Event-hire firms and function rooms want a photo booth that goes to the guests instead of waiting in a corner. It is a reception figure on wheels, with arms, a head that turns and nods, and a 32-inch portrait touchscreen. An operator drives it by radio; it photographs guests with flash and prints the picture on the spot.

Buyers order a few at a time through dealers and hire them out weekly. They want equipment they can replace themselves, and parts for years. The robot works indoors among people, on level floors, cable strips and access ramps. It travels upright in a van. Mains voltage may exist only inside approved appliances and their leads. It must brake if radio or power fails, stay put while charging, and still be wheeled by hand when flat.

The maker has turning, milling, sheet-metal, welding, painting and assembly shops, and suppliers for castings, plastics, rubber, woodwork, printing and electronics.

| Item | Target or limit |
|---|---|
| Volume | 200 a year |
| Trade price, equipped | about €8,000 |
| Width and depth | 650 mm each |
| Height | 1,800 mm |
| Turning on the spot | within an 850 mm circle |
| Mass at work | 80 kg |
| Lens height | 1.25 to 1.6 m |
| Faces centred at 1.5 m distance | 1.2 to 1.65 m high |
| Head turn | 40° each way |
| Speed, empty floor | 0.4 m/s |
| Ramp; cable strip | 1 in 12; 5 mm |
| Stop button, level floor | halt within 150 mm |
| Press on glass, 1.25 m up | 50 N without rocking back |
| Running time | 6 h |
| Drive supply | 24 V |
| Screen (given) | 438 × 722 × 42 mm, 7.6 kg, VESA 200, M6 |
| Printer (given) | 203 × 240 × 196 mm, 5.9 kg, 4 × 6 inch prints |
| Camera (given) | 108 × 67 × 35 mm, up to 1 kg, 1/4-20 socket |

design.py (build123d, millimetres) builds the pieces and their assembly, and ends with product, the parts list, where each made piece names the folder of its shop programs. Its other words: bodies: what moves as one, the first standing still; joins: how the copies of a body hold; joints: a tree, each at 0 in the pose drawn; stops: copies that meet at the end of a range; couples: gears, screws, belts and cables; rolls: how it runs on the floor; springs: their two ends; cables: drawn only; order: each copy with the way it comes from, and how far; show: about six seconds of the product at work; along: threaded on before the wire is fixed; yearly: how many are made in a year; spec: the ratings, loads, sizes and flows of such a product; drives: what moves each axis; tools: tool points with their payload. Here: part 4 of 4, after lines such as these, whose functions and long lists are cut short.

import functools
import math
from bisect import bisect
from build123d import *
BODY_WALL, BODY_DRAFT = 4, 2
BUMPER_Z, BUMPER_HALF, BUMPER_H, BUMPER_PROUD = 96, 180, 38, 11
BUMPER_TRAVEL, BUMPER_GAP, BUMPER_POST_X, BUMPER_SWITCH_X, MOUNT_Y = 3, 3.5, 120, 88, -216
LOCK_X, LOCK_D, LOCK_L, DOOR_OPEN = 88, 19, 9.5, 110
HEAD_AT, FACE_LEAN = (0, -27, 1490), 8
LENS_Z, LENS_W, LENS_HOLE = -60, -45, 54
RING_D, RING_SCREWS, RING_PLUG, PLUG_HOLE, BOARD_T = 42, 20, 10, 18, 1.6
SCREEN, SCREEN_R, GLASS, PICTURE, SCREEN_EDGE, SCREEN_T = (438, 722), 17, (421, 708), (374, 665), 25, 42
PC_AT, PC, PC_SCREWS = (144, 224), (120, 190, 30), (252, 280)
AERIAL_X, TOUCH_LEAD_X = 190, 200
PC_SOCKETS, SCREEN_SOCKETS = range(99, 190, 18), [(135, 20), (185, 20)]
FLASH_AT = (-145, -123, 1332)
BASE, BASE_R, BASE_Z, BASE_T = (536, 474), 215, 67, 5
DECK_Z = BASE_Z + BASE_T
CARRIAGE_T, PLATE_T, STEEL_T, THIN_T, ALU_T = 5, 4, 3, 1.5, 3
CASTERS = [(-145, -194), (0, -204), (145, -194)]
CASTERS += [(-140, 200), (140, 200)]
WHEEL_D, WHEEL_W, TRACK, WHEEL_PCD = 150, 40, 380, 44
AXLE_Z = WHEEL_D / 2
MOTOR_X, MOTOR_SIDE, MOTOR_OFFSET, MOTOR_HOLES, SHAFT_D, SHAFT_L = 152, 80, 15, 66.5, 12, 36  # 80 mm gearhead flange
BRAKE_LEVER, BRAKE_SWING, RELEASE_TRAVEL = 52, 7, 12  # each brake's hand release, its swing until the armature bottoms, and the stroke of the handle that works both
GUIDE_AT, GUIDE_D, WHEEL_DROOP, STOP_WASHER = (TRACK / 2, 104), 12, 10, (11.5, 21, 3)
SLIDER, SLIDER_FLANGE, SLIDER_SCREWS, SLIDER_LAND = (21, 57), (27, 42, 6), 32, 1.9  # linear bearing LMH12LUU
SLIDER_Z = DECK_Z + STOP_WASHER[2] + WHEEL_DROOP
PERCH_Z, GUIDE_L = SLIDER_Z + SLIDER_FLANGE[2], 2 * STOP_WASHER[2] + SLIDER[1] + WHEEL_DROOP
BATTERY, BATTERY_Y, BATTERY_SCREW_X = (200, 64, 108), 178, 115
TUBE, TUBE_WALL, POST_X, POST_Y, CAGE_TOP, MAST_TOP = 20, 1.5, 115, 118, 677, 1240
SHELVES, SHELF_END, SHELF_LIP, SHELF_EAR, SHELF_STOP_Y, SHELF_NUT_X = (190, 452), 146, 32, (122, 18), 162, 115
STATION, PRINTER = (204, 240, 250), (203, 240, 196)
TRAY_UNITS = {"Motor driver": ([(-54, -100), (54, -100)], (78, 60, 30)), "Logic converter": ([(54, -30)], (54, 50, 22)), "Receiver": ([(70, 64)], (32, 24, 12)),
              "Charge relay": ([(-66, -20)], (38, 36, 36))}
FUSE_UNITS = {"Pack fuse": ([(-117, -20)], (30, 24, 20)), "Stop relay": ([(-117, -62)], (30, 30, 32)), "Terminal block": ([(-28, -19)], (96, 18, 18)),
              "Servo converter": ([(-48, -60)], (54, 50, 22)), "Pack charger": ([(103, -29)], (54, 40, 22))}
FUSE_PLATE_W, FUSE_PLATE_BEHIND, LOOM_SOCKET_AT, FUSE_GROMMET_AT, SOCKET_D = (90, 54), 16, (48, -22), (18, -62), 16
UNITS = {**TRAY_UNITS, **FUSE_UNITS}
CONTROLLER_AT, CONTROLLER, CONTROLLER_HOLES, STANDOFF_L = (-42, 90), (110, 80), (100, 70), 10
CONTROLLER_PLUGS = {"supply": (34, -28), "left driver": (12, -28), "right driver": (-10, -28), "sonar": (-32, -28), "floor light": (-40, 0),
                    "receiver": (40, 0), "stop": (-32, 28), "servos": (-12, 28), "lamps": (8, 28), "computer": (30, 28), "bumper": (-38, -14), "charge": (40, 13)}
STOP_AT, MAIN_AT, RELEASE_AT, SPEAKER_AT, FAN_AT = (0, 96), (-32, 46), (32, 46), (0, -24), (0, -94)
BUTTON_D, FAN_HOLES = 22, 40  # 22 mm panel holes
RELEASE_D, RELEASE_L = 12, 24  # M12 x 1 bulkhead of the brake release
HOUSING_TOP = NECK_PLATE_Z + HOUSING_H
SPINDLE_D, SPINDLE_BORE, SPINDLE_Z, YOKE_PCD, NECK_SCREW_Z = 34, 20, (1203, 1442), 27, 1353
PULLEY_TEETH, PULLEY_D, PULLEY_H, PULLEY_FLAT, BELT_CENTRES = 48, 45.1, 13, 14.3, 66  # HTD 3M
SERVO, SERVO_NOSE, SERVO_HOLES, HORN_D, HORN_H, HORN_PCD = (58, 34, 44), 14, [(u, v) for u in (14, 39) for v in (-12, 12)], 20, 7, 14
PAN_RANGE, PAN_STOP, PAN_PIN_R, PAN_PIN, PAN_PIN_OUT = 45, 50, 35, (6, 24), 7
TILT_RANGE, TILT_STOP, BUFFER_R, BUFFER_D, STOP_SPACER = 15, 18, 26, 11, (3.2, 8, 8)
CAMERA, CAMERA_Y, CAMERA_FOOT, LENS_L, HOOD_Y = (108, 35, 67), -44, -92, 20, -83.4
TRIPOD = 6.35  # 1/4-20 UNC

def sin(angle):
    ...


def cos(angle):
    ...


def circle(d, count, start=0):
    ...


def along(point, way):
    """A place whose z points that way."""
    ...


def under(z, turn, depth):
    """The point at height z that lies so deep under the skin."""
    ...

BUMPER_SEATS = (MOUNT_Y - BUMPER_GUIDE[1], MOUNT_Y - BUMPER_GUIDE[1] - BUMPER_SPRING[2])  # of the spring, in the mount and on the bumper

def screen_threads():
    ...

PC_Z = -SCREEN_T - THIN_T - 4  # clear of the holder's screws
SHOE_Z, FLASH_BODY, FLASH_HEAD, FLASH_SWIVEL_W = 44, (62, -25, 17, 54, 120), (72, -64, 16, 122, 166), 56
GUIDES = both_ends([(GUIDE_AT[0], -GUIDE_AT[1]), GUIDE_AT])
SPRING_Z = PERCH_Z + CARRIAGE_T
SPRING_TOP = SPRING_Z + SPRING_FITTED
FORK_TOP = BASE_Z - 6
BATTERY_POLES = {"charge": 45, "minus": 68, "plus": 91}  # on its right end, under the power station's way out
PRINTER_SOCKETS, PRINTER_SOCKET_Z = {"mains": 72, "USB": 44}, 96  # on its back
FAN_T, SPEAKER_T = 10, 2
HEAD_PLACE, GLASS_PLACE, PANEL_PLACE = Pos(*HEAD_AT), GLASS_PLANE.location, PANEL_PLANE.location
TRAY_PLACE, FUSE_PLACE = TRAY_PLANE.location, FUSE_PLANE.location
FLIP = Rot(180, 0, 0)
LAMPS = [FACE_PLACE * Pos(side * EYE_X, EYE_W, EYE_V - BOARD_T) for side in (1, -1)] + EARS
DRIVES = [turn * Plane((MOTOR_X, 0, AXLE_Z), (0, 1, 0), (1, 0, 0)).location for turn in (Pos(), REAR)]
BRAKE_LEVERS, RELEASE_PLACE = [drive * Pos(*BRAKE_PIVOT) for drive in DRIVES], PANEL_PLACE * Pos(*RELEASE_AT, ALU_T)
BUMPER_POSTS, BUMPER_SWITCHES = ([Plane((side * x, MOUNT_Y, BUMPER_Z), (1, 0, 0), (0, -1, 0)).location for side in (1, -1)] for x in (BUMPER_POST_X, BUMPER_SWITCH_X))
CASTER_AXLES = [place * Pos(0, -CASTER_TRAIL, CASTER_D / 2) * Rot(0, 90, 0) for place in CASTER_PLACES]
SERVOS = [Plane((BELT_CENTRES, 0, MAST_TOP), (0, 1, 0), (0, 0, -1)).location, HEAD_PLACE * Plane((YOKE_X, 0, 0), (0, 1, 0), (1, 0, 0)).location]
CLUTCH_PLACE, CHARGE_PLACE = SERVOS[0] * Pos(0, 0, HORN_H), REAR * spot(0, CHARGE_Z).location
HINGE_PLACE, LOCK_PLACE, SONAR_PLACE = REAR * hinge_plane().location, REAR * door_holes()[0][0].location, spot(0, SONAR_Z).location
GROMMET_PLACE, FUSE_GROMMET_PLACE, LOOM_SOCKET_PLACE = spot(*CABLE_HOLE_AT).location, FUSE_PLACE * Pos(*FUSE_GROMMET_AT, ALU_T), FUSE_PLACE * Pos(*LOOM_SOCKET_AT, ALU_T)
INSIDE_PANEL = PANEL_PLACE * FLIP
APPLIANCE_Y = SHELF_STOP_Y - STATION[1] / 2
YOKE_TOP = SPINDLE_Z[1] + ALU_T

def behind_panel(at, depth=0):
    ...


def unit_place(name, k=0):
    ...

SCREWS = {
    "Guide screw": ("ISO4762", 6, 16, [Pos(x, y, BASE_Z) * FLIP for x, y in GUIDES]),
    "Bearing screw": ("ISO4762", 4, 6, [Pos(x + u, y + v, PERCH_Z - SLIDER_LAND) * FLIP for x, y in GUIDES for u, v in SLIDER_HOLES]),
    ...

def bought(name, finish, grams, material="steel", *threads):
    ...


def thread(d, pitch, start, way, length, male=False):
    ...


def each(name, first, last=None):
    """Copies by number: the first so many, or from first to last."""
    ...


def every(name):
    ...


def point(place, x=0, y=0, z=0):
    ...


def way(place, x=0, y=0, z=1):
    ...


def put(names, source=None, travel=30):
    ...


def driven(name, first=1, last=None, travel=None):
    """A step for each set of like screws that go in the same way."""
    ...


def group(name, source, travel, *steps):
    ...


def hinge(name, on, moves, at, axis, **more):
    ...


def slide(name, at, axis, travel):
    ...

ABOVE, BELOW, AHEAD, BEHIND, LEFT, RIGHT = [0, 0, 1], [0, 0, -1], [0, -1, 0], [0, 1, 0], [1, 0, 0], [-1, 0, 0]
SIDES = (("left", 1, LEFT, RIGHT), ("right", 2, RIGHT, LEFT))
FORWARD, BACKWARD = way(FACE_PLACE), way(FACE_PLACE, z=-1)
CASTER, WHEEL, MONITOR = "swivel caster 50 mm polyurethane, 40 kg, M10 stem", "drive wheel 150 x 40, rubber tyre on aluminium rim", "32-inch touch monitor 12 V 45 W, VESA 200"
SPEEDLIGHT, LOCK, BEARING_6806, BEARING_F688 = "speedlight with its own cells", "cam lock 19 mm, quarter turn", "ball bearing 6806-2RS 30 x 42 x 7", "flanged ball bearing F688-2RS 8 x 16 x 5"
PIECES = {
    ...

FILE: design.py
    "Screen case": bought(MONITOR, "black paint", 3000, "steel", *(thread(d, 1 if d == 6 else 0.7, (x, y, -SCREEN_T), ABOVE, 12) for d, x, y in screen_threads())),
    "Screen rim": bought(MONITOR, "#c9c9ce paint", 380, "aluminium"), "Screen bezel": bought(MONITOR, "black plastic", 450, "ABS"),
    "Screen panel": bought(MONITOR, "#a9c2bc plastic", 3800, "glass"),
    "Computer": bought("mini PC 19 V 35 W", "aluminium", 850, "aluminium", thread(TRIPOD, 0.706, (AERIAL_X, PC_AT[1] + PC[1] / 2, PC_Z - PC[2] / 2), AHEAD, 8),
                       *(thread(3, 0.5, (PC_AT[0] + side * PC[0] / 2, y, PC_Z - 12), (-side, 0, 0), 7) for side in (-1, 1) for y in PC_SCREWS)),
    "Aerial": bought("folding Wi-Fi aerial, SMA", "black plastic", 15, "ABS", thread(TRIPOD, 0.706, (0, 0, 0), AHEAD, 6, True)),
    "Flash mount": bought("swivel flash mount with sync shoe, 1/4-20", "black paint", 70, "aluminium", thread(TRIPOD, 1.27, (0, 0, 0), ABOVE, 10)),
    "Flash": bought(SPEEDLIGHT, "black plastic", 440, "ABS", thread(12, 1, (0, 0, SHOE_Z + 2.1), ABOVE, 7.5, True)),
    "Flash lock ring": bought(SPEEDLIGHT, "black plastic", 4, "ABS", thread(12, 1, (0, 0, 0), ABOVE, 6)),
    "Flash lens": bought(SPEEDLIGHT, "#dcdcdc plastic", 12, "PC"), "Flash display": bought(SPEEDLIGHT, "#66666e plastic", 6, "glass"),
    "Lock barrel": bought(LOCK, "chrome", 14, "zinc", thread(LOCK_D, 1, (0, 0, 0), BELOW, LOCK_L, True)),
    "Lock plug": bought(LOCK, "chrome", 8, "zinc", thread(4, 0.7, (0, 0, -LOCK_L - 2.1), ABOVE, 7)),
    "Lock nut": bought("thin nut M19 x 1", "zinc steel", 4, "steel", thread(LOCK_D, 1, (0, 0, 0), ABOVE, 3.5)), "Lock cam": bought("steel cam for a cam lock", "zinc steel", 9),
    "Stop button": bought("latching emergency stop button 22 mm, two NC contacts 5 A", "red plastic", 55, "PC", thread(BUTTON_D, 1, (0, 0, 0), BELOW, 18, True)),
    "Main switch": bought("latching main switch 22 mm, two poles, 24 V 25 A", "stainless steel", 45, "stainless steel", thread(BUTTON_D, 1, (0, 0, 0), BELOW, 18, True)),
    "Switch nut": bought("thin nut M22 x 1", "zinc steel", 6, "brass", thread(BUTTON_D, 1, (0, 0, 0), ABOVE, 4)),
    **{name: bought(f"keyed panel socket GX16, {pins}", "chrome", 9, "zinc", thread(SOCKET_D, 1, (0, 0, 0), BELOW, 9, True)) for name, pins in (("Charge socket", "3 pins, 7 A"), ("Loom socket", "6 pins, 5 A"))},
    "Socket nut": bought("thin nut M16 x 1", "chrome", 3, "zinc", thread(SOCKET_D, 1, (0, 0, 0), ABOVE, 3)),
    "Fan": bought("fan 50 x 10, 5 V 1.5 W", "black plastic", 20, "PBT"), "Speaker": bought("USB speaker 50 mm 5 V 3 W", "black paint", 60),
    **dict.fromkeys(("Tripod screw", "Mount screw"), bought("camera screw 1/4-20 x 8", "stainless steel", 4, "stainless steel", thread(TRIPOD, 1.27, (0, 0, 0), BELOW, 8, True))),
    **{name: {"bought": size} for name, size in {
        "Caster nut": "ISO7040 M10", "Panel nut": "ISO4032 M3", "Release nut": "ISO4035 M12x1", "Shelf nut": "CLINCH M4", "Bracket nut": "CLINCH M6", "Standoff": f"STANDOFF M3x{STANDOFF_L}",
        "Set screw": "ISO4026 M4x6", "Hinge pin": "ISO2338 5x45", "Stop pin": "ISO2338 6x24", "Arm pin": "ISO2338 6x16"}.items()},
    **{name: {"bought": f"{kind} {'' if kind == 'TAPPING' else 'M'}{d}x{length}"} for name, (kind, d, length, _) in SCREWS.items() if d != TRIPOD},
}
for name in ("Sonar screw", "Computer screw", "Cover screw", "Visor screw"):
    PIECES[name]["finish"] = "blackened steel"

BODIES = {
    "base": ["Base plate-1"],
    **{f"{side} suspension": [f"Carriage-{k}", f"Gearmotor-{k}", *each("Linear bearing", 2 * k - 1, 2 * k), *each("Bearing screw", 4 * k - 3, 4 * k), *each("Motor screw", 4 * k - 3, 4 * k)]
       for side, k, _, _ in SIDES},
    **{f"{side} wheel": [f"{name}-{k}" for name in ("Motor shaft", "Key", "Hub", "Hub washer", "Hub screw", "Wheel rim", "Tyre")] + each("Wheel screw", 4 * k - 3, 4 * k) for side, k, _, _ in SIDES},
    **{f"caster {k}": [f"Caster fork-{k}"] for k in range(1, 6)},
    **{f"roller {k}": [f"Caster wheel-{k}"] for k in range(1, 6)},
    **{f"{side} brake": [f"Brake lever-{k}"] for side, k, _, _ in SIDES},
    "release": ["Release handle-1"],
    "pan drive": ["Servo horn-1", "Servo pulley-1", *every("Pulley screw"), "Clutch hub-1", *each("Friction washer", 2), "Clutch plate-1", "Clutch spring-1", "Spring cap-5", "Clutch screw-1"],
    "neck": ["Spindle-1", *each("Pan bearing inner", 2), "Inner sleeve-1", "Circlip-1", "Spindle pulley-1", "Set screw-1", "Neck-1", "Neck screw-1", "Stop pin-1", "Yoke-1", *every("Yoke screw"),
             "Yoke grommet-1", "Servo-2", *each("Servo screw", 5, 8), "Tilt bearing outer-1", "Stop spacer-1", "Stop screw-1", "Buffer-1"],
    "head": ["Cradle-1", "Servo horn-2", "Tilt pin-1", "Tilt bearing inner-1", "Camera-1", "Head shell-1", "Head bracket left-1", "Head bracket right-1", "Head cover-1", "Bezel-1", "Visor-1", "Eye left-1", "Eye right-1", "Lens hood-1",
             "Lens seal-1", *each("Lamp board", 4), *each("Ear diffuser", 2), *each("Ear cap", 2), *each("Wing insert", 4), *each("Cover insert", 4),
             *(copy for name in ("Horn", "Pin", "Tripod", "Wing", "Cover", "Visor", "Lamp", "Ear") for copy in every(name + " screw"))],
    "door": ["Door-1", "Door leaf-1", "Chute-1", "Lock barrel-1", "Lock nut-1", *each("Hinge screw", 3, 4), *every("Chute screw")],
    "lock": ["Lock plug-1", "Lock cam-1", "Cam screw-1"],
    "bumper": ["Bumper-1", *each("Bumper washer", 2), *every("Bumper screw"), *each("Switch plunger", 2)],
}

LININGS = [f"{name}-{k}" for name in ("Seam plate low", "Seam plate middle", "Seam plate high", "Shoulder block", "Hem block side") for k in (1, 2)]
JOINS = [
    # MIG fillets on the frame; the shelves are stitch-welded to the posts
    *([f"Post-{k}", f"{name}-{n}", "weld"] for k in range(1, 5) for name, n in (("Foot bar", 2 - k % 2), ("Cross rail", 2 - k % 2), ("Side rail", (k + 1) // 2), ("Shelf", 1), ("Shelf", 2))),
    *([f"Mast-{k}", other, "weld"] for k in (1, 2) for other in (f"Side rail-{k}", "Chest rail-1", "Chest rail-2", "Neck plate-1")),
    *([f"Foot nut-{k}", f"Foot bar-{2 - k % 2}", "weld"] for k in range(1, 5)),
    # Methacrylate adhesive on the shell and its pins; the lens seal and the floor light are self-adhesive. The halves are bonded standing on a spare base plate
    # with the hem blocks screwed to it, while the arms' pins register them at the shoulders. The seam is then filled and painted over.
    ["Body front-1", "Body rear-1", "glue"],
    *([lining, half, "glue"] for lining in LININGS for half in ("Body front-1", "Body rear-1")),
    ["Hem block front-1", "Body front-1", "glue"], ["Hem block front-2", "Body rear-1", "glue"], ["Panel frame-1", "Body rear-1", "glue"],
    *([f"Bumper mount {side}-1", "Body front-1", "glue"] for side, _, _, _ in SIDES),
    *([f"Arm {side}-1", other, "glue"] for side, k, _, _ in SIDES for other in ("Body front-1", "Body rear-1", *each("Arm pin", 2 * k - 1, 2 * k))),
    *([part, "Head shell-1", "glue"] for part in ("Bezel-1", "Head bracket left-1", "Head bracket right-1")), ["Visor-1", "Bezel-1", "glue"], ["Eye left-1", "Visor-1", "glue"], ["Eye right-1", "Visor-1", "glue"],
    ["Lens hood-1", "Visor-1", "glue"], ["Lens seal-1", "Lens hood-1", "glue"], ["Floor light-1", "Base plate-1", "glue"],
    ["Body leaf-1", "Body rear-1", "glue"], ["Door leaf-1", "Door-1", "glue"],
    *([f"{part}-{k}", host.format(k), "glue"] for part, host in (("Ear cap", "Ear diffuser-{}"), ("Hinge pin", "Body leaf-1")) for k in (1, 2)), ["Stop pin-1", "Neck-1", "glue"],
    *([f"Hem insert-{k + 1}", f"Hem block {('front', 'side')[k // 2 % 2]}-{k // 4 + 1}", "press"] for k in range(8)),
    *([copy, host, "press"] for name, host in (("Panel insert", "Panel frame-1"), ("Standoff", "Tray-1"), ("Bracket nut", "Screen bracket-1")) for copy in each(name, 4)),
    *([copy, f"Head bracket {side}-1", "press"] for side, k, _, _ in SIDES for name in ("Wing insert", "Cover insert") for copy in each(name, 2 * k - 1, 2 * k)),
    *([f"Shelf nut-{k}", f"Shelf-{(k + 1) // 2}", "press"] for k in range(1, 5)),
    *([f"Pan bearing inner-{k}", "Spindle-1", "press"] for k in (1, 2)),
    ["Tilt bearing outer-1", "Yoke-1", "press"], ["Buffer-1", "Stop spacer-1", "press"], *([f"{end} washer-{k}", f"Guide rod-{k}", "press"] for end in ("Droop", "Bump") for k in range(1, 5)),
    # the appliances stand in their trays, whose lips and stops are higher than the room above them
    ["Power station-1", "Shelf-1", "rests"], ["Printer-1", "Shelf-2", "rests"],
]

JOINTS = [
    *(slide(f"{side} suspension", (out[0] * GUIDE_AT[0], 0, SLIDER_Z + SLIDER[1] / 2), ABOVE, [-WHEEL_DROOP, 0]) for side, _, out, _ in SIDES),
    *(hinge(f"{side} wheel", f"{side} suspension", f"{side} wheel", (out[0] * TRACK / 2, 0, AXLE_Z), LEFT) for side, _, out, _ in SIDES),
    *(hinge(f"caster {k}", "base", f"caster {k}", (x, y, FORK_TOP), ABOVE) for k, (x, y) in enumerate(CASTERS, 1)),
    *(hinge(f"roller {k}", f"caster {k}", f"roller {k}", point(axle), LEFT) for k, axle in enumerate(CASTER_AXLES, 1)),
    # Pulled and turned, the handle holds both brakes open without power, and the robot is wheeled with about 25 N.
    {**slide("release", point(RELEASE_PLACE), way(RELEASE_PLACE), [0, RELEASE_TRAVEL]), "holds_by": ["Release handle-1", "Release barrel-1"]},
    *(hinge(f"{side} brake", f"{side} suspension", f"{side} brake", point(BRAKE_LEVERS[k - 1]), way(BRAKE_LEVERS[k - 1], -1, 0, 0), range=[0, BRAKE_SWING]) for side, k, _, _ in SIDES),
    slide("bumper", (0, MOUNT_Y, BUMPER_Z), BEHIND, [0, BUMPER_TRAVEL]),
    # The flash stands at lens height on the right: the camera shoots only between -15 and 45 degrees, and for guests further right the base turns on the spot.
    # Visor and ear pass the flash 14 mm off at the least. The servo's torque is limited to 2 N m, and the clutch slips at 2.5 N m: 17 N at the visor.
    hinge("pan", "base", "neck", (0, 0, HOUSING_TOP), ABOVE, range=[-PAN_RANGE, PAN_RANGE]),
    hinge("pan drive", "base", "pan drive", (BELT_CENTRES, 0, MAST_TOP), ABOVE),
    hinge("tilt", "neck", "head", HEAD_AT, LEFT, range=[-TILT_RANGE, TILT_RANGE]),
    hinge("door", "base", "door", point(HINGE_PLACE), way(HINGE_PLACE), range=[0, DOOR_OPEN], after={"lock": 90}, holds_by=["Lock cam-1", "Body rear-1"]),
    hinge("lock", "door", "lock", point(LOCK_PLACE), way(LOCK_PLACE), holds_by=["Lock plug-1", "Lock barrel-1"]),  # its quarter-turn stops lie inside the barrel
]

ORDER = [
    put("Base plate-1"),
    *(put([f"Caster {part}-{k}" for part in ("plate", "fork", "wheel")], BELOW) for k in range(1, 6)), put(each("Caster nut", 5), ABOVE, 18),
    put("Floor light-1", BELOW, 15),
    # Each drive is set down with its rods in its bearings, and only then are the rods screwed tight: so they stand at the bearings' distance.
    *(step for side, k, out, inward in SIDES for step in group(
        f"{side} drive", ABOVE, 180, put(f"Carriage-{k}"), put(each("Linear bearing", 2 * k - 1, 2 * k), BELOW, 60), *driven("Bearing screw", 4 * k - 3, 4 * k),
        put([f"Gearmotor-{k}", f"Motor shaft-{k}", f"Brake lever-{k}"], inward, 45), *driven("Motor screw", 4 * k - 3, 4 * k),
        put(f"Key-{k}", way(DRIVES[k - 1], 1, 0, 0), 8), put(f"Hub-{k}", out, 35), put(f"Hub washer-{k}", out, 5), *driven("Hub screw", k, k),
        put([f"Wheel rim-{k}", f"Tyre-{k}"], out, 40), *driven("Wheel screw", 4 * k - 3, 4 * k),
        put(each("Guide rod", 2 * k - 1, 2 * k), ABOVE, GUIDE_L + 5), put(each("Droop washer", 2 * k - 1, 2 * k), BELOW, 8), put(each("Bump washer", 2 * k - 1, 2 * k), ABOVE, 8))),
    *driven("Guide screw"), put(each("Spring", 4), ABOVE, 80), put(each("Spring cap", 4), ABOVE, 15), *driven("Cap screw"),
    put("Battery tray-1", ABOVE), put("Battery-1", ABOVE), put("Battery strap-1", ABOVE, 120), *driven("Battery screw"),
    *({"group": f"foot {k}", "steps": [put(f"Foot bar-{k}"), put([f"Foot nut-{k}", f"Foot nut-{k + 2}"], ABOVE, 10)]} for k in (1, 2)),
    *group("frame", ABOVE, 130, put("Shelf-1"), put(each("Post", 2), RIGHT), put(each("Post", 3, 4), LEFT), put(["@foot 1", "@foot 2"], BELOW), put("Shelf-2", BEHIND, 300),
           put(each("Side rail", 2), ABOVE), put(each("Cross rail", 2), ABOVE), put(each("Mast", 2), ABOVE), put(each("Chest rail", 2), AHEAD), put("Neck plate-1", ABOVE),
           put(each("Shelf nut", 4), AHEAD, 5)),
    *driven("Foot bolt", travel=85), put("Counterweight-1", BELOW, 20), *driven("Weight bolt", travel=85),
    *group("electrics", AHEAD, 30, put("Tray-1"), put(each("Standoff", 4), AHEAD, 12), put("Controller-1", BEHIND), *driven("Controller screw"),
           put([copy for name, (places, _) in TRAY_UNITS.items() for copy in each(name, len(places))], BEHIND), *driven("Unit screw", 1, 10)),
    *group("fuses", RIGHT, 30, put("Fuse plate-1"), put([f"{name}-1" for name in FUSE_UNITS], BEHIND), *driven("Unit screw", 11, 20),
           put(["Plate grommet-1", "Loom socket-1"], BEHIND, 20), put("Socket nut-2", AHEAD, 15)),
    *driven("Tray screw"),
    put(["Power station-1", "Printer-1"], BEHIND, 300), put(each("Shelf stop", 2), BEHIND, 40), *driven("Shelf screw"),
    # Each bearing is pressed on by its inner ring, and the circlip fitted, on the bench; the outer rings then slide into the housing.
    {"group": "spindle", "steps": [put("Spindle-1"), put(["Pan bearing outer-2", "Pan bearing inner-2"], BELOW, 90), put("Inner sleeve-1", BELOW, 80), put("Bearing sleeve-1", BELOW, 80),
                                   put(["Pan bearing outer-1", "Pan bearing inner-1"], BELOW, 55), put("Circlip-1", BELOW, 45)]},
    *group("pan bearings", ABOVE, 45, put("Neck housing-1"), put("@spindle", ABOVE, 90)),
    *driven("Housing screw"), put("Spindle pulley-1", BELOW), put("Set screw-1", AHEAD, 10),
    *group("pan drive", BELOW, 50, put("Servo plate-1"), put(["Servo-1", "Servo horn-1"], ABOVE, 15), *driven("Servo screw", 1, 4), put("Clutch hub-1", BELOW), *driven("Pulley screw"),
           *(put(copy, BELOW) for copy in ("Friction washer-1", "Servo pulley-1", "Friction washer-2", "Clutch plate-1", "Clutch spring-1", "Spring cap-5")), *driven("Clutch screw")),
    {"put": ["Belt-1"], "in_place": "wound"},  # looped over both pulleys with the servo plate slid in; the plate is pulled out to tension it, and its screws tightened
    *driven("Slide screw"), put(each("Shoulder pin", 2), ABOVE), *driven("Shoulder screw"),
    *(step for name, k in (("front", 1), ("side", 1), ("front", 2), ("side", 2)) for step in (
        {"group": f"{name} block {k}", "steps": [put(f"Hem block {name}-{k}"), put(each("Hem insert", 4 * k - 3 + 2 * (name == "side"), 4 * k - 2 + 2 * (name == "side")), BELOW, 15)]},)),
    *({"group": f"{side} arm", "steps": [put(f"Arm {side}-1"), put(each("Arm pin", 2 * k - 1, 2 * k), inward, 60)]} for side, k, _, inward in SIDES),
    {"group": "back", "steps": [
        put("Body rear-1"), put("@front block 2", AHEAD), put("Panel frame-1", BEHIND), put(each("Panel insert", 4), way(PANEL_PLACE), 10),
        put("Charge socket-1", BEHIND, 20), put("Socket nut-1", AHEAD, 15),
        *group("door", BEHIND, 130, put("Door-1"), put("Door leaf-1", BEHIND), *driven("Hinge screw", 3, 4), put("Chute-1", AHEAD), *driven("Chute screw"),
               put(["Lock barrel-1", "Lock plug-1"], way(LOCK_PLACE), 15), put("Lock nut-1", way(LOCK_PLACE, z=-1), 12)),
        put("Body leaf-1", way(HINGE_PLACE, 0.6, -0.8, 0)), *driven("Hinge screw", 1, 2), put("Hinge pin-1", way(HINGE_PLACE, z=-1), 47), put("Hinge pin-2", way(HINGE_PLACE), 47),
        put("Lock cam-1", way(LOCK_PLACE, z=-1), 5), *driven("Cam screw")]},
    *group("shell", ABOVE, 1400, put("Body front-1"), put("Grommet-1", way(GROMMET_PLACE), 10), put("Sonar-1", way(SONAR_PLACE, z=-1), 12), *driven("Sonar screw"),
           put(["Bumper mount left-1", "Bumper mount right-1"], BEHIND), put(each("Bumper spring", 2), AHEAD), put("Bumper-1", AHEAD, 40), put(each("Bumper washer", 2), BEHIND, 5), *driven("Bumper screw"),
           *(put([f"Bumper switch-{k}", f"Switch plunger-{k}"], BEHIND, 15) for k in (1, 2)), *driven("Switch screw"),
           put("@front block 1", BEHIND), put("@side block 1", RIGHT), put("@side block 2", LEFT), put(LININGS[0:8:2], RIGHT, 20), put(LININGS[1:8:2], LEFT, 20),
           put("@back", BEHIND, 60), put("@left arm", LEFT, 40), put("@right arm", RIGHT, 40)),
    put(each("Hem washer", 8), BELOW, 5), *driven("Hem screw"),  # the shell's loom and charge lead are then plugged in, just inside the doorway
    put(each("Spacer", 4), AHEAD, 125), *driven("Spacer screw"),
    *group("switches", way(PANEL_PLACE), 50, put("Switch panel-1"), put(["Stop button-1", "Main switch-1"], way(PANEL_PLACE), 40), put(["Release barrel-1", "Release handle-1"], way(PANEL_PLACE)),
           put([*each("Switch nut", 2), "Release nut-1"], way(INSIDE_PANEL), 40), put(["Fan-1", "Speaker-1"], way(INSIDE_PANEL)),
           *driven("Fan screw"), *driven("Speaker screw"), put(each("Panel nut", 8), way(INSIDE_PANEL), 8)),
    *driven("Panel screw"),
    put("Collar-1", ABOVE, 150), *driven("Collar screw"),
    *group("neck", ABOVE, 115, put("Neck-1"), put("Stop pin-1", BELOW, 20)), *driven("Neck screw"),
    put("Yoke-1", ABOVE, 20), *driven("Yoke screw"), put("Yoke grommet-1", ABOVE, 8), {"put": ["Servo-2", "Servo horn-2"], "path": [[-HORN_H - 0.5, 0, 0], [0, 0, 50]]}, *driven("Servo screw", 5, 8),
    put(["Tilt bearing outer-1", "Tilt bearing inner-1"], RIGHT, 8),
    *group("camera", AHEAD, 90, put("Cradle-1"), put("Camera-1", ABOVE), *driven("Tripod screw")),
    *driven("Horn screw"), put("Tilt pin-1", RIGHT, 15), *driven("Pin screw"),
    *group("tilt stop", RIGHT, 15, put("Stop spacer-1"), put("Buffer-1", RIGHT, 10)), *driven("Stop screw"),
    {"group": "face", "steps": [put("Visor-1"), put(["Eye left-1", "Eye right-1"], BACKWARD), put("Lens hood-1", BEHIND, 50), put("Lens seal-1", BEHIND, 5),
                                put(each("Lamp board", 2), BACKWARD), *driven("Lamp screw"), put("Bezel-1", BACKWARD), *driven("Visor screw")]},
    *({"group": f"{side} bracket", "steps": [put(f"Head bracket {side}-1"), put(each("Wing insert", 2 * k - 1, 2 * k), BEHIND, 50),
                                             *(put(f"Cover insert-{n}", way(SCREWS["Cover screw"][3][n - 1]), 6) for n in (2 * k - 1, 2 * k))]} for side, k, _, _ in SIDES),
    *group("head", FORWARD, 200, put("Head shell-1"),
           *({"put": [f"@{side} bracket"], "path": [[25 * inward[0], 0, 0], [60 * v for v in BACKWARD]]} for side, _, _, inward in SIDES),
           *(step for _, k, out, inward in SIDES for step in (
               put(f"Lamp board-{k + 2}", out), put(f"Ear diffuser-{k}", out), put(f"Ear cap-{k}", out),
               {"put": each("Ear screw", 2 * k - 1, 2 * k), "path": [[70 * inward[0], 0, 0], [120 * v for v in BACKWARD]]})),
           put("@face", FORWARD)),
    *driven("Wing screw"), put("Head cover-1", BACKWARD, 80), *driven("Cover screw"),
    *group("bracket", AHEAD, 20, put("Screen bracket-1"), put(each("Bracket nut", 2), RIGHT, 8), put(each("Bracket nut", 3, 4), LEFT, 8)), *driven("Bracket screw"),
    {"group": "ledge", "steps": [put("Flash ledge-1"), put("Flash mount-1", ABOVE), *driven("Mount screw")]},
    *group("screen", way(GLASS_PLACE), 80, put([f"Screen {part}-1" for part in ("case", "rim", "bezel", "panel")]), put(each("Hanger", 2), way(GLASS_PLACE, z=-1)), *driven("VESA screw"),
           put(["Computer holder-1", "@ledge"], way(GLASS_PLACE, z=-1), 60), *driven("Holder screw"), put("Computer-1", way(GLASS_PLACE, z=-1)), *driven("Computer screw"),
           put("Aerial-1", way(GLASS_PLACE, 0, 1, 0), 10)),
    *driven("Hanger bolt"),
    put(["Flash-1", "Flash lock ring-1", "Flash lens-1", "Flash display-1"], AHEAD),
]

# ================================================================ cables
# 24 V, 20 A    battery plus, 20 A pack fuse right beside it, main switch, terminal block; battery minus, terminal block (2.5 mm2).
#               Terminal block: logic converter, and the stop relay's contact. The stop button's first contact feeds the relay's coil.
# 24 V switched stop relay: servo converter and, through two NC contacts of the charge relay, both motor drivers (3.8 A each, 8 A peak),
#               each with one cable of three phases, Hall sensors, brake and release switch to its gear motor.
#               A driver's brake output (0.2 A) holds the brake open only while it drives: stop button, main switch, a fuse or a flat pack let the spring close it.
#               The hand release opens it without power, and the release switch inside the brake then disables the driver.
# 7.4 V, 12 A   servo converter, terminal block: each servo (5 A) has its own 5 A fuse and its own lead of 2 x 0.75 mm2.
#               Their bus keeps off the terminal block: a twisted pair runs from the controller to the pan servo's second socket, and on to the tilt servo's.
# 5 V, 5 A      logic converter: controller, which feeds and reads sonar, receiver, eye, ear and floor lights, commands the drivers (speed, direction, brake)
#               and reads the stop button's second contact. It dims each chain of lights to 1 A. The two bumper switches lie in series on one input:
#               when either opens, it brakes both wheels and lets them only back away. Sonar and bumper reach it through the loom socket.
#               Its supply comes on a JST VH plug (10 A) and USB on a JST PH; neither fits the other leads' JST XH sockets, where like plugs have like pins.
#               The fan (0.3 A) has its own lead from the converter's output, as a full pack stands at 29.4 V.
# 36 V, 6 A     the one charge socket, 7.5 A fuse in the pack's holder, pack charger and, from its input terminals, the power station's charge input (4 A, more than the booth takes).
#               The charger gives 29.4 V and 2 A through the 5 A pack fuse to the pack's protection board.
#               The plug bridges the socket's third pin to minus. That pulls in the charge relay (60 mA from the right driver's feed), whether or not the lead is live:
#               both drivers lose their supply and the brakes close, while booth and head work on. Its third contact tells the controller, which waits for a centred joystick.
# Booth         power station: printer (230 V, 2 A), screen (12 V, 4 A), computer (19 V, 2 A), the camera's dummy battery (USB, 2 A).
#               The main switch's second pole works its remote input, so that booth, drives and fan go on and off together.
# Data          computer: screen (video and touch), printer, controller, camera, speaker. The camera's shoe fires the flash, which has its own cells.
# A lead's cores are drawn as one cable, without its plugs and the ties that hold it to the frame or shell
def cable(d, colour, start, end, *between):
    """From socket to socket. A socket is a place whose z points out of it; a point or place on a moving body comes as (body, it)."""
    route = [item if isinstance(item, tuple) and isinstance(item[0], str) else ("base", item) for item in (start, *between, end)]
    at = [item.position if isinstance(item, Location) else Vector(item) for _, item in route]
    ways = [((b - a).normalized() + (c - b).normalized()).normalized() for a, b, c in zip(at, at[1:], at[2:])]
    ways = [Vector(way(route[0][1])), *ways, -Vector(way(route[-1][1]))]
    return {"d": d, "finish": f"{colour} rubber", "through": [[body, [round(v, 2) for v in p], [round(v, 4) for v in w]] for (body, _), p, w in zip(route, at, ways)]}


def jumper(d, colour, start, end):
    """An arch between two sockets that face the same way."""
    return cable(d, colour, start, end, (start.position + end.position) / 2 + Vector(way(start)) * min(0.5 * (start.position - end.position).length, 24))


def terminal(name, x, edge, k=0):
    _, h, deep = UNITS[name][1]
    return unit_place(name, k) * Pos(x, edge * (h / 2 - 3), deep)


# The terminal block's ways from below, rail by rail. A comb link joins the ways of a rail, and each way carries one net.
BLOCK_RAILS = [["minus"], ["inhibit"], ["switched in", "left driver", "right driver", "servo converter"], ["7.4 V in", "pan servo", "tilt servo"], ["stop relay", "logic converter", "spare", "24 V in"]]


def block_way(name, edge):
    """Edge 1 is the one toward the doorway."""
    return terminal("Terminal block", 7 * (sum(BLOCK_RAILS, []).index(name) - 6), edge)


def driver_plug(k, x=0):
    _, h, deep = UNITS["Motor driver"][1]
    return unit_place("Motor driver", k) * along((x, -h / 2, deep / 2), (0, -1, 0))


def plug(name):
    return TRAY_PLACE * Pos(*CONTROLLER_AT, STANDOFF_L + BOARD_T) * Pos(*CONTROLLER_PLUGS[name])


def panel_lead(at, x, depth):
    """A terminal behind the switch panel, and the way down from it."""
    place = behind_panel((at[0] + x, at[1]), depth)
    return place, place * Pos(0, 20, 22)


def riser(x, waist):
    """Up the front of the frame, from the tray to the waist."""
    return [(x, -139, 500), (x, -144, 670), (0.7 * x + 0.3 * waist, -108, 775), (waist, -40, 890)]


def post_run(side, lane):
    """Up the outside of a rear post."""
    return [(side * 138, 98 - 8 * lane, 480), (side * 136, 92 - 8 * lane, 705), (side * 94, 66 - 8 * lane, 810)]


def through_grommet(lane, grommet=GROMMET_PLACE):
    """Outward."""
    x, y = [*circle(14, 6), (0, 0)][lane]
    return [grommet * Pos(x, y, z) for z in (-14, 8)]


def from_fuse_plate(lane):
    """Through its grommet, and up the right rear post."""
    return [*through_grommet(lane, FUSE_GROMMET_PLACE)[::-1], (-176, 96 - 8 * lane, 385), *post_run(-1, lane)]


def down_to_tray(lane):
    """From the fuse plate, under its edge, over the right drive and under the tray's flange."""
    x = -158 + 6 * lane
    return [(x, 186, 245), (x, 178, 192), (x, 135, 182), (x, 70, 200), (x, -70, 200), (x + 10, -140 + 3 * lane, 180), (-108, -160 + 6 * lane, 178)]


def over_the_tray(lane):
    """From the controller, over the tray's flange and back along the right side."""
    return [(-10, -152, 474 + 6 * lane), (-118, -146, 492 + 6 * lane), (-152, -104, 486 + 6 * lane)]


def round_the_shell(z):
    """Tied inside the shell's right side, from the front to the doorway."""
    return [*(under(z, -turn, BODY_WALL + 3.5) for turn in range(45, 136, 15)), (-166, 183, z - 8)]


def service_loop(name, y, turn):
    """A coil of 350 mm before one of the printer's sockets: the printer slides out of the door with its leads on, and is unplugged there."""
    x, _, z = printer_socket(name).position
    return [*((x + (54 - a / 26) * cos(a), y, z + turn * (54 - a / 26) * sin(a)) for a in range(0, 421, 60)), (x, -140, z + 2 * turn)]


def up_the_neck(lane):
    """Through the spindle and back out of the yoke, in a loop that gives the pan and tilt their slack."""
    x, y = [*circle(9.5, 5, 270), (0, 0)][lane]
    return [(3 * x, y - 6, 1160), (x, y, SPINDLE_Z[0] - 8), ("neck", (x, y, SPINDLE_Z[0] + 20)), ("neck", (x, y, SPINDLE_Z[1] - 20)), ("neck", (x, y, YOKE_TOP + 1)),
            ("neck", (1.5 * x, y + 20, YOKE_TOP + 19))]


def over_the_servo(x):
    return [("neck", (x / 2, 58, 1492)), ("head", (x, 25, 1540)), ("head", (x, -40, 1536))]


def pc_socket(k):
    place = GLASS_PLACE * along((PC_SOCKETS[k], PC_AT[1] - PC[1] / 2 + 8, PC_Z - 15), (0, -1, 0))
    return place, place * Pos(0, 0, 22)


def outlet(x, z=150, sunk=12):
    return along((x, SHELF_STOP_Y - sunk, SHELVES[0] + THIN_T + z), BEHIND)


def from_outlet(x, z, lane):
    return [(x + 18, SHELF_STOP_Y + 16 + 5 * lane, SHELVES[0] + z + 4), (108, SHELF_STOP_Y + 14 + 5 * lane, SHELVES[0] + z + 12), (142 + 5 * lane, 130, 425), *post_run(1, lane)]


def battery_pole(name):
    return along((-BATTERY[0] / 2 - 5, BATTERY_Y - 23, DECK_Z + THIN_T + BATTERY_POLES[name]), RIGHT)


def servo_socket(k, side):
    return SERVOS[k] * along((28, side * SERVO[1] / 2, -30 if side > 0 else -SERVO[2] / 2), (0, side, 0))


def brake_eye(k, side):
    """Side 1 faces the motor."""
    return f"{SIDES[k][0]} brake", BRAKE_LEVERS[k] * along((0, BRAKE_LEVER, 1.5 * side), (0, 0, side))


def switch_lead(k, x):
    return BUMPER_SWITCHES[k] * along((x, 5.5, -12), (0, 1, 0))


def lamp_plug(k):
    return "head", LAMPS[k] * Pos(0, RING_PLUG, 0) * FLIP


def camera_socket(x):
    return "head", HEAD_PLACE * Pos(x, CAMERA_Y, CAMERA_FOOT + CAMERA[2])


def printer_socket(name):
    return along((PRINTER_SOCKETS[name], APPLIANCE_Y - PRINTER[1] / 2 + 10, SHELVES[1] + THIN_T + PRINTER_SOCKET_Z), AHEAD)


def to_panel(d, colour, start, via, lane, lead):
    return cable(d, colour, start, lead[0], *via, *from_fuse_plate(lane), (-62, 52 - 5 * lane, 930), lead[1])


SCREEN_PLUGS = [GLASS_PLACE * Pos(x, y, 6 - SCREEN_T) * FLIP for x, y in SCREEN_SOCKETS]
MAIN_IN, MAIN_OUT, MAIN_REMOTE = (panel_lead(MAIN_AT, x, 35) for x in (6, 0, -6))
FAN_LEAD = panel_lead(FAN_AT, 22, FAN_T)
SPEAKER_LEAD, (CHARGE_LEAD, INHIBIT_LEAD) = behind_panel(SPEAKER_AT, 24), (CHARGE_PLACE * Pos(0, y, -15) * FLIP for y in (-2, 4))
LOOM_FRONT, LOOM_BACK = ([LOOM_SOCKET_PLACE * Pos(x, 0, z) * turn for x in (3, -2)] for z, turn in ((1, Pos()), (-15, FLIP)))
BOWDEN_END = RELEASE_PLACE * Pos(0, 0, -RELEASE_L) * FLIP
BOWDEN_WAY = [(-26, 30, 1070), (-18, 24, 980), (-38, 16, 895), (-140, 26, 700), (-140, 20, 400), (-132, 8, 215), (-76, 0, 143)]

CABLES = [
    # 24 V
    cable(4, "red", battery_pole("plus"), terminal("Pack fuse", -10, 1), (-122, 162, 172), (-134, 174, 198)),
    to_panel(4, "red", terminal("Pack fuse", -10, -1), [(-160, 194, 240), (-172, 182, 335)], 0, MAIN_IN),
    to_panel(4, "red", block_way("24 V in", -1), [(-166, 168, 356)], 1, MAIN_OUT),
    cable(4, "black", battery_pole("minus"), block_way("minus", 1), (-120, 166, 150), (-122, 184, 200), (-126, 180, 252)),
    cable(4, "red", block_way("stop relay", -1), terminal("Stop relay", 8, 1), (-160, 186, 316), (-172, 192, 250)),
    cable(4, "red", block_way("logic converter", 1), terminal("Logic converter", 18, -1), (-141, 186, 316), *down_to_tray(2), (-104, -142, 215), (-86, -142, 270)),
    to_panel(3, "yellow", terminal("Stop relay", 8, -1), [(-196, 180, 250), (-192, 172, 330)], 3, panel_lead(STOP_AT, 4, 35)),
    # switched by the stop relay
    jumper(4, "red", terminal("Stop relay", -8, 1), block_way("switched in", -1)),
    *(cable(6, "red", block_way(f"{side} driver", 1), terminal("Charge relay", 12 * k - 24, -1), *down_to_tray(2 - k), (-20, -131 - 7 * k, 192), (76 - 12 * k, -122 - 4 * k, 262)) for side, k, _, _ in SIDES),
    *(jumper(6, "red", terminal("Charge relay", 12 * k - 24, 1), terminal("Motor driver", -32, 1, k - 1)) for _, k, _, _ in SIDES),
    jumper(4, "red", block_way("servo converter", -1), terminal("Servo converter", -18, 1)),
    *(cable(7, "black", driver_plug(k - 1), (f"{side} suspension", Pos(out[0] * 70, -14, AXLE_Z + MOTOR_OFFSET + MOTOR_SIDE / 2 - 1)),
            (out[0] * 55, -168, 182), (out[0] * 58, -138, 163), (out[0] * 64, -90, 168), (f"{side} suspension", (out[0] * 70, -42, 160))) for side, k, out, _ in SIDES),
    # charging, and its interlock
    cable(6, "black", CHARGE_LEAD, terminal("Pack fuse", 10, 1), (-24, 220, 135), (-100, 219, 160), (-128, 196, 212)),
    cable(6, "black", terminal("Pack fuse", 10, -1), terminal("Pack charger", 18, 1), (-150, 196, 262), (-148, 194, 350), (-140, 182, 436)),
    cable(5, "black", terminal("Pack charger", 6, 1), outlet(-70, 207, 6), (-124, 180, 440), (-86, 182, 406)),
    cable(4, "black", terminal("Pack charger", -18, 1), terminal("Pack fuse", 0, 1), (-128, 180, 400), (-118, 192, 290), (-126, 178, 228)),
    cable(4, "black", battery_pole("charge"), terminal("Pack fuse", 0, -1), (-136, 160, 132), (-164, 178, 198)),
    cable(2, "white", INHIBIT_LEAD, block_way("inhibit", 1), (-22, 222, 143), (-98, 220, 168), (-130, 198, 250)),
    cable(2, "white", block_way("inhibit", -1), terminal("Charge relay", 16, -1), *down_to_tray(3), (-20, -132, 204), (36, -132, 280)),
    jumper(2, "red", terminal("Charge relay", 0, -1), terminal("Charge relay", 16, 0)),
    jumper(3, "grey", terminal("Charge relay", 12, 1), plug("charge")),
    # brake release: the sheath pushes the right lever, and the wire runs on and pulls the left one
    cable(1.5, "grey", ("release", BOWDEN_END), brake_eye(0, -1), *BOWDEN_WAY, brake_eye(1, 1)),
    cable(5, "black", BOWDEN_END, brake_eye(1, 1), *BOWDEN_WAY),
    # servos
    jumper(6, "red", terminal("Servo converter", 18, -1), block_way("7.4 V in", -1)),
    cable(5, "grey", block_way("pan servo", -1), servo_socket(0, 1), (-164, 172, 330), *from_fuse_plate(4), (-30, 28, 900), (70, 30, 1010), (94, 28, 1150), (96, 28, 1225), (96, 28, 1254)),
    cable(5, "grey", block_way("tilt servo", -1), ("neck", servo_socket(1, -1)), (-166, 168, 340), *from_fuse_plate(5), (-56, 24, 930), (-44, 22, 1100), *up_the_neck(0)[:-1]),
    cable(2.5, "white", plug("servos"), servo_socket(0, -1), (50, -150, 466), *riser(-16, -10), (-9, 10, 936), (-8, 26, 1030), (22, 56, 1190), (24, 57, 1248), (32, 38, 1263)),
    cable(2.5, "white", servo_socket(0, -1), ("neck", servo_socket(1, 1)), (35, 39, 1260), (29, 57, 1246), (24, 52, 1180), *up_the_neck(5)[1:], ("neck", (0, 34, 1500)), ("neck", (-3, 16, 1520))),
    # 5 V and signals
    jumper(4, "red", terminal("Logic converter", -18, 1), plug("supply")),
    cable(3, "black", terminal("Logic converter", -6, 1), FAN_LEAD[0], (-50, -136, 362), (-58, -133, 460), *riser(-58, -64), (-54, -6, 918), (-42, 44, 942), FAN_LEAD[1]),
    *(jumper(4, "grey", plug(f"{side} driver"), terminal("Motor driver", 26, 1, k - 1)) for side, k, _, _ in SIDES),
    jumper(3, "grey", plug("receiver"), terminal("Receiver", 0, 1)),
    *(cable(d, "grey", plug(name), LOOM_BACK[k], (62, -148, 428 + 8 * k), *over_the_tray(k + 1), (-158, 60, 396 - 6 * k)) for k, (name, d) in enumerate((("sonar", 4), ("bumper", 3)))),
    cable(4, "grey", SONAR_PLACE * along((-41, 0, -15), RIGHT), LOOM_FRONT[0], under(310, -18, BODY_WALL + 5), under(385, -30, BODY_WALL + 4), *round_the_shell(412)),
    cable(3, "grey", switch_lead(0, 0), switch_lead(1, 2), *(under(135, turn, BODY_WALL + 7) for turn in (14, 7, -7, -14))),
    cable(3, "grey", switch_lead(1, -2), LOOM_FRONT[1], *(under(z, -turn, BODY_WALL + 6) for z, turn in ((140, 20), (180, 22), (270, 26), (370, 32))), *round_the_shell(405)),
    cable(4.5, "grey", plug("floor light"), Pos(-50, -BASE[1] / 2 - 2, DECK_Z - 1), (104, -150, 405), (112, -162, 300), (108, -168, 180), (20, -216, 125), (-46, -232, 104)),
    cable(3, "yellow", plug("stop"), panel_lead(STOP_AT, -4, 35)[0], (56, -142, 470), *riser(-24, 60), (58, 34, 945), panel_lead(STOP_AT, -4, 35)[1]),
    # The lamps are one chain, each board's data out to the next one's data in: right ear, right eye, left eye, left ear.
    cable(4.5, "grey", plug("lamps"), lamp_plug(3), (20, -146, 466), *riser(-32, -54), (-54, -24, 1100), *up_the_neck(4), *over_the_servo(-22)[:2], ("head", (-50, -12, 1532))),
    *(cable(4.5, "grey", lamp_plug(a), lamp_plug(b), ("head", at)) for a, b, at in ((3, 1, (-66, -55, 1512)), (1, 0, (0, -72, 1528)), (0, 2, (66, -45, 1512)))),
    # booth supply
    cable(3, "black", outlet(70, 207, 6), MAIN_REMOTE[0], *from_outlet(70, 207, 3), (52, 44, 950), MAIN_REMOTE[1]),
    cable(6, "black", outlet(55), printer_socket("mains"), *from_outlet(55, 150, 4)[:3], (158, 20, 470), (150, -118, 505), *service_loop("mains", -166, 1)),
    cable(5, "black", outlet(0), SCREEN_PLUGS[0], *from_outlet(0, 150, 0), (74, -28, 930), *through_grommet(5), GLASS_PLACE * Pos(110, 30, -78)),
    cable(4, "black", outlet(-55), pc_socket(0)[0], *from_outlet(-55, 150, 1), (66, -28, 930), *through_grommet(2), pc_socket(0)[1]),
    cable(3, "black", outlet(30, 205, 1), camera_socket(34), *from_outlet(30, 205, 2), (60, 30, 930), (54, 28, 1110), *up_the_neck(1), *over_the_servo(22)),
    # data
    cable(5, "black", pc_socket(5)[0], SCREEN_PLUGS[1], pc_socket(5)[1], GLASS_PLACE * Pos(SCREEN_SOCKETS[1][0], 50, -78)),
    cable(3, "black", GLASS_PLACE * along((TOUCH_LEAD_X, PC_AT[1] + PC[1] / 2, PC_Z - 6), (0, 1, 0)), GLASS_PLACE * Pos(TOUCH_LEAD_X + 3, PC_AT[1] + PC[1] / 2 + 12, -SCREEN_T) * FLIP),
    cable(4, "black", pc_socket(4)[0], printer_socket("USB"), pc_socket(4)[1], *through_grommet(0)[::-1], (84, -46, 960), (82, -84, 810), (92, -142, 680), *service_loop("USB", -153, -1)),
    cable(4, "black", pc_socket(3)[0], plug("computer"), pc_socket(3)[1], *through_grommet(4)[::-1], (56, -44, 985), *riser(-48, 48)[::-1]),
    cable(3, "black", pc_socket(2)[0], SPEAKER_LEAD, pc_socket(2)[1], *through_grommet(6)[::-1], (30, 10, 1030)),
    cable(4, "black", pc_socket(1)[0], camera_socket(18), pc_socket(1)[1], *through_grommet(1)[::-1], (60, -40, 1075), (44, -24, 1122), *up_the_neck(2), *over_the_servo(10)),
    cable(3, "black", along(Vector(FLASH_AT) + (18, 0, 24), LEFT), camera_socket(0), (-108, -117, 1348), (-90, -96, 1330), (-74, -84, 1295), (-30, -104, 1190), (10, -104, 1130),
          (22, -105, 1040), *through_grommet(3)[::-1], (30, -42, 1040), (0, -26, 1090), *up_the_neck(3), *over_the_servo(-8)),
]

product = {
    "name": "Roaming photo booth robot",
    "yearly": 200,
    "pieces": PIECES,
    "bodies": BODIES,
    "joins": JOINS,
    "joints": JOINTS,
    "stops": [{"joint": "door", "at": DOOR_OPEN, "between": ["Door leaf-1", "Body leaf-1"]},
              *({"joint": f"{side} suspension", "at": at, "between": [f"Linear bearing-{2 * k}", f"{stop}-{2 * k}"]}
                for side, k, _, _ in SIDES for at, stop in ((-WHEEL_DROOP, "Droop washer"), (0, "Bump washer"))),
              *({"joint": "release", "at": at, "between": ["Release handle-1", "Release barrel-1"]} for at in (0, RELEASE_TRAVEL)),
              *({"joint": "bumper", "at": at, "between": [copy, "Bumper mount left-1"]} for at, copy in ((0, "Bumper washer-1"), (BUMPER_TRAVEL, "Bumper-1")))],
    "couples": [{"follows": "pan drive", "drive": "pan", "between": ["Servo pulley-1", "Spindle pulley-1"], "belt": "Belt-1"},
                # The two levers share the handle's stroke.
                *({"follows": f"{side} brake", "drive": "release", "ratio": round(math.degrees(0.5 / BRAKE_LEVER), 3), "cable": True} for side, _, _, _ in SIDES)],
    "springs": [*({"copy": f"Spring-{k}", "from": [f"{'left' if x > 0 else 'right'} suspension", [x, y, SPRING_Z]], "to": ["base", [x, y, SPRING_TOP]]} for k, (x, y) in enumerate(GUIDES, 1)),
                *({"copy": f"Bumper spring-{k}", "from": ["base", [out[0] * BUMPER_POST_X, BUMPER_SEATS[0], BUMPER_Z]], "to": ["bumper", [out[0] * BUMPER_POST_X, BUMPER_SEATS[1], BUMPER_Z]]}
                  for _, k, out, _ in SIDES)],

    "rolls": {"along": AHEAD, "wheels": [*([f"{side} wheel", f"Tyre-{k}"] for side, k, _, _ in SIDES), *([f"roller {k}", f"Caster wheel-{k}"] for k in range(1, 6))]},
    # Wheels: 0.191 N m x 50 x 0.75 at 60 rpm, 0.47 m/s, reached at 0.5 m/s2. Brakes: 0.06 N m x 50 = 3 N m a wheel, against 2.1 on a ramp of 1 in 12;
    # they stop it in about 0.1 m without lifting a caster. Servos: a third of their stall torque for good; the pan's peak is where its clutch slips.
    # The bumper only senses contact. So the top speed is for empty floors, while the operator holds a second button; among guests the controller allows 0.2 m/s (1.4 J),
    # and with anything within 800 mm of the sonar 0.05 m/s, from which it stops within the bumper's stroke.
    "drives": [*({"joint": f"{side} wheel", "by": [f"Gearmotor-{k}", f"Motor shaft-{k}"], "rated": 7, "peak": 14, "speed": 360, "brake": True} for side, k, _, _ in SIDES),
               {"joint": "pan", "by": ["Servo-1", "Servo horn-1"], "rated": 2, "peak": 2.5, "speed": 45},
               {"joint": "tilt", "by": ["Servo-2", "Servo horn-2"], "rated": 2, "peak": 5.9, "speed": 30}],
    "tools": [{"on": "Cradle-1", "at": point(HEAD_PLACE, 0, CAMERA_Y, LENS_Z), "payload_kg": 1}],
    "cables": CABLES,
    "order": ORDER,
    "show": [{"move": {"roll": 450}, "seconds": 1.5}, {"move": {"pan": 40, "tilt": -10}, "seconds": 1}, {"move": {"pan": -15, "tilt": 0}, "seconds": 1.4},
             {"move": {"pan": 0, "tilt": 12}, "seconds": 1}, {"light": True, "seconds": 0.6}, {"move": {"tilt": 0, "roll": 0}, "seconds": 1.5}],
    "spec": {"size": [None, None, 1630], "grams": 60500, "volts": 24, "run_hours": 6, "mates": [["Screen case-1", "VESA 200"]],
             "loads": [{"on": "Screen panel-1", "newtons": 50, "way": way(GLASS_PLACE, z=-1), "at": point(GLASS_PLACE, 150, 280)}]},
}
